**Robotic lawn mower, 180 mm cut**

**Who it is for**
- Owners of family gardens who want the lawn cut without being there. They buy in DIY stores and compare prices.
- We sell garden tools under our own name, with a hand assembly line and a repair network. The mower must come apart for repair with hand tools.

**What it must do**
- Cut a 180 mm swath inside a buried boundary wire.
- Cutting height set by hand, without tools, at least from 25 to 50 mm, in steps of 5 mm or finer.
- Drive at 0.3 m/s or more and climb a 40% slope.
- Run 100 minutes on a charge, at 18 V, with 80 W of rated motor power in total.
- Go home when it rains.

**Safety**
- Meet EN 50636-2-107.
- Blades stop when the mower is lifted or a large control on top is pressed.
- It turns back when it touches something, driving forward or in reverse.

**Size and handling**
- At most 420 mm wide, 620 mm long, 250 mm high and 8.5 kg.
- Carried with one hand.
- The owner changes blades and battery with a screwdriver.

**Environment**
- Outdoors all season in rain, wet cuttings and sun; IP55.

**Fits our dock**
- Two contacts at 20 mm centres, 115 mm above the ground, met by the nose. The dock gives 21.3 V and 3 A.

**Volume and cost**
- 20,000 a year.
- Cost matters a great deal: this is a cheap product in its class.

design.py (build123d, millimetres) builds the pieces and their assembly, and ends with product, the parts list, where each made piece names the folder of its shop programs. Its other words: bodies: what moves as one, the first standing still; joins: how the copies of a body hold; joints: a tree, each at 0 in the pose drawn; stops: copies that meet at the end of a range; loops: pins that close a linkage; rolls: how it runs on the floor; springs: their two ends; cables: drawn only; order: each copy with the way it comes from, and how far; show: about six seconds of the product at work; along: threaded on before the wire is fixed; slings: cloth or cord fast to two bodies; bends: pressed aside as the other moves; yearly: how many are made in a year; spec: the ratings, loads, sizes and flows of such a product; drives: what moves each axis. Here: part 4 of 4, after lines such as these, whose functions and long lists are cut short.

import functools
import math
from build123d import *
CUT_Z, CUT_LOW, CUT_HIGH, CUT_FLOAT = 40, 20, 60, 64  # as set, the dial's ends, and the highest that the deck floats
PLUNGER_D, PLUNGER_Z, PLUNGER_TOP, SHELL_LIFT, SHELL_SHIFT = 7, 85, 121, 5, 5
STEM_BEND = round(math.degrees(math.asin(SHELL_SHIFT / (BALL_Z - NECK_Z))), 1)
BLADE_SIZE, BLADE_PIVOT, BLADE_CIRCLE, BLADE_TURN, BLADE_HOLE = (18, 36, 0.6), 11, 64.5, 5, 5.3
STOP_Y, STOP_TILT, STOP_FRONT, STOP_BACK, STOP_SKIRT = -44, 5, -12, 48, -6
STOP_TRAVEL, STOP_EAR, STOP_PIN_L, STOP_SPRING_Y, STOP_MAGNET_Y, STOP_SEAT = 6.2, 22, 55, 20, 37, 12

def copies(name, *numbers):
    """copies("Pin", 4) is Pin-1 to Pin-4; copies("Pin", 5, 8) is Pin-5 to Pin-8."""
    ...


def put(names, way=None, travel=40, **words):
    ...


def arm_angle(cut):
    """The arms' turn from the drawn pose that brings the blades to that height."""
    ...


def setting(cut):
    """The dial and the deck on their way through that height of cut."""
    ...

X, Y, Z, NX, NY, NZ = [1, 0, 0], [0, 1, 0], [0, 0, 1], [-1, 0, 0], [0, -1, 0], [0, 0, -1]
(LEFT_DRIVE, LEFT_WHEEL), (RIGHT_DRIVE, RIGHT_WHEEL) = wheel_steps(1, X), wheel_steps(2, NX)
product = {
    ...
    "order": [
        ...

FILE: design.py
        {"group": "lid", "steps": [
            put("Lid-1"), put(copies("Vent membrane", 2), NZ, 50), put(copies("Electrode", 2), Z, 15),
            {"group": "display", "steps": [put("Display board-1"), put(["Display-1", *copies("Key switch", 4)], Z, 10)]},
            put("@display", NZ, 60), put(copies("Board screw", 9, 12), NZ, 50), put(copies("Hall board", 4), NZ, 55), put(copies("Sensor screw", 8), NZ, 55),
            put("Window-1", Z, 10), put("Keypad-1", Z, 10), put("Stop pin-1", X, 60), put("Stop spring-1", Z, 15),
            {"group": "stop button", "steps": [put("Stop button-1"), put("Magnet-4", [0, math.sin(math.radians(STOP_TILT)), -math.cos(math.radians(STOP_TILT))], 10)]},
            put("@stop button", Z, 30)]},
        put(["Panel plug-1", "Stop plug-1", "Rain plug-1", *copies("Signal plug", 3)], Z, 30),  # on the lid's leads, with the lid held over the tub
        put("@lid", Z, 75), put(copies("Lid screw", 12), Z, 60),
        put("Shaft O-ring-2", Z, 25), put("Dial-1", Z, 25), put("Dial screw-1", Z, 20), put("Dial cap-1", Z, 10),
        put("Battery plug-1", NZ, 55), put("Battery-1", NZ, 55),
        {"group": "battery cover", "steps": [put("Battery cover-1"), put(copies("Battery pad", 2), Z, 15), put("Bay gasket-1", Z, 15)]},
        put("@battery cover", NZ, 20), put(copies("Cover screw", 4), NZ, 25),
        put(copies("Lift spring", 4), NZ, 30), put(copies("Plunger", 4), NZ, 45), put([*copies("Front mount", 2), *copies("Rear mount", 2)], NZ, 35), put(copies("Mount screw", 8), NZ, 20),
        put(copies("Stem", 4), Z, 30), put("Guard-1", NZ, 40), put(copies("Guard screw", 5), NZ, 45),
        {"group": "disc", "steps": [put("Disc-1"), put(copies("Insert", 3), NZ, 10), put(copies("Blade", 3), NZ, 10), put(copies("Blade screw", 3), NZ, 15)]},
        put("@disc", NZ, 25), put(copies("Disc screw", 3), NZ, 25), *LEFT_WHEEL, *RIGHT_WHEEL,
        {"group": "shell", "steps": [put("Shell-1"), put(copies("Magnet", 3), NZ, 20), put("Trim-1", Z, 60), put(copies("Trim screw", 6), NZ, 30),
                                    put("Tail-1", Y, 45), put(copies("Tail screw", 4), NZ, 30)]},
        put("@shell", Z, 180),
    ],
    "show": [
        {"move": setting(CUT_Z), "seconds": 0.05},
        *[{"move": setting(cut), "seconds": 0.25, "steady": True} for cut in (50, CUT_HIGH, 50, CUT_Z, 30, CUT_LOW, 30, CUT_Z)],
        {"move": {"deck float": 0, "spindle": 720, **{f"blade {k + 1}": BLADE_TURN + 120 * k - 90 for k in range(3)}}, "seconds": 0.5},
        {"move": {"roll": 250, "spindle": 1800, "deck float": arm_angle(CUT_HIGH)}, "seconds": 0.8, "steady": True},  # over a bump
        {"move": {"roll": 500, "spindle": 2880, "deck float": 0}, "seconds": 0.8, "steady": True},
        {"move": {"shell shift": STEM_BEND, "spindle": 3060}, "seconds": 0.15, "steady": True},  # it meets something, and backs off
        {"move": {"roll": 300, "spindle": 3960, "shell shift": 0, "caster swivel": 180}, "seconds": 0.8, "steady": True},
        {"move": {"roll": 550, "spindle": 5040, "caster swivel": 360}, "seconds": 0.8, "steady": True},
        {"move": {"stop": -STOP_TRAVEL, "spindle": 5400}, "seconds": 0.3}, {"move": {"stop": 0, "shell lift": SHELL_LIFT}, "seconds": 0.25}, {"move": {"shell lift": 0}, "seconds": 0.2},
    ],
    "spec": {"size": [380, 546, 227], "grams": 7700, "volts": 18, "watts": 80, "ip": 55, "run_hours": 1.67},
}
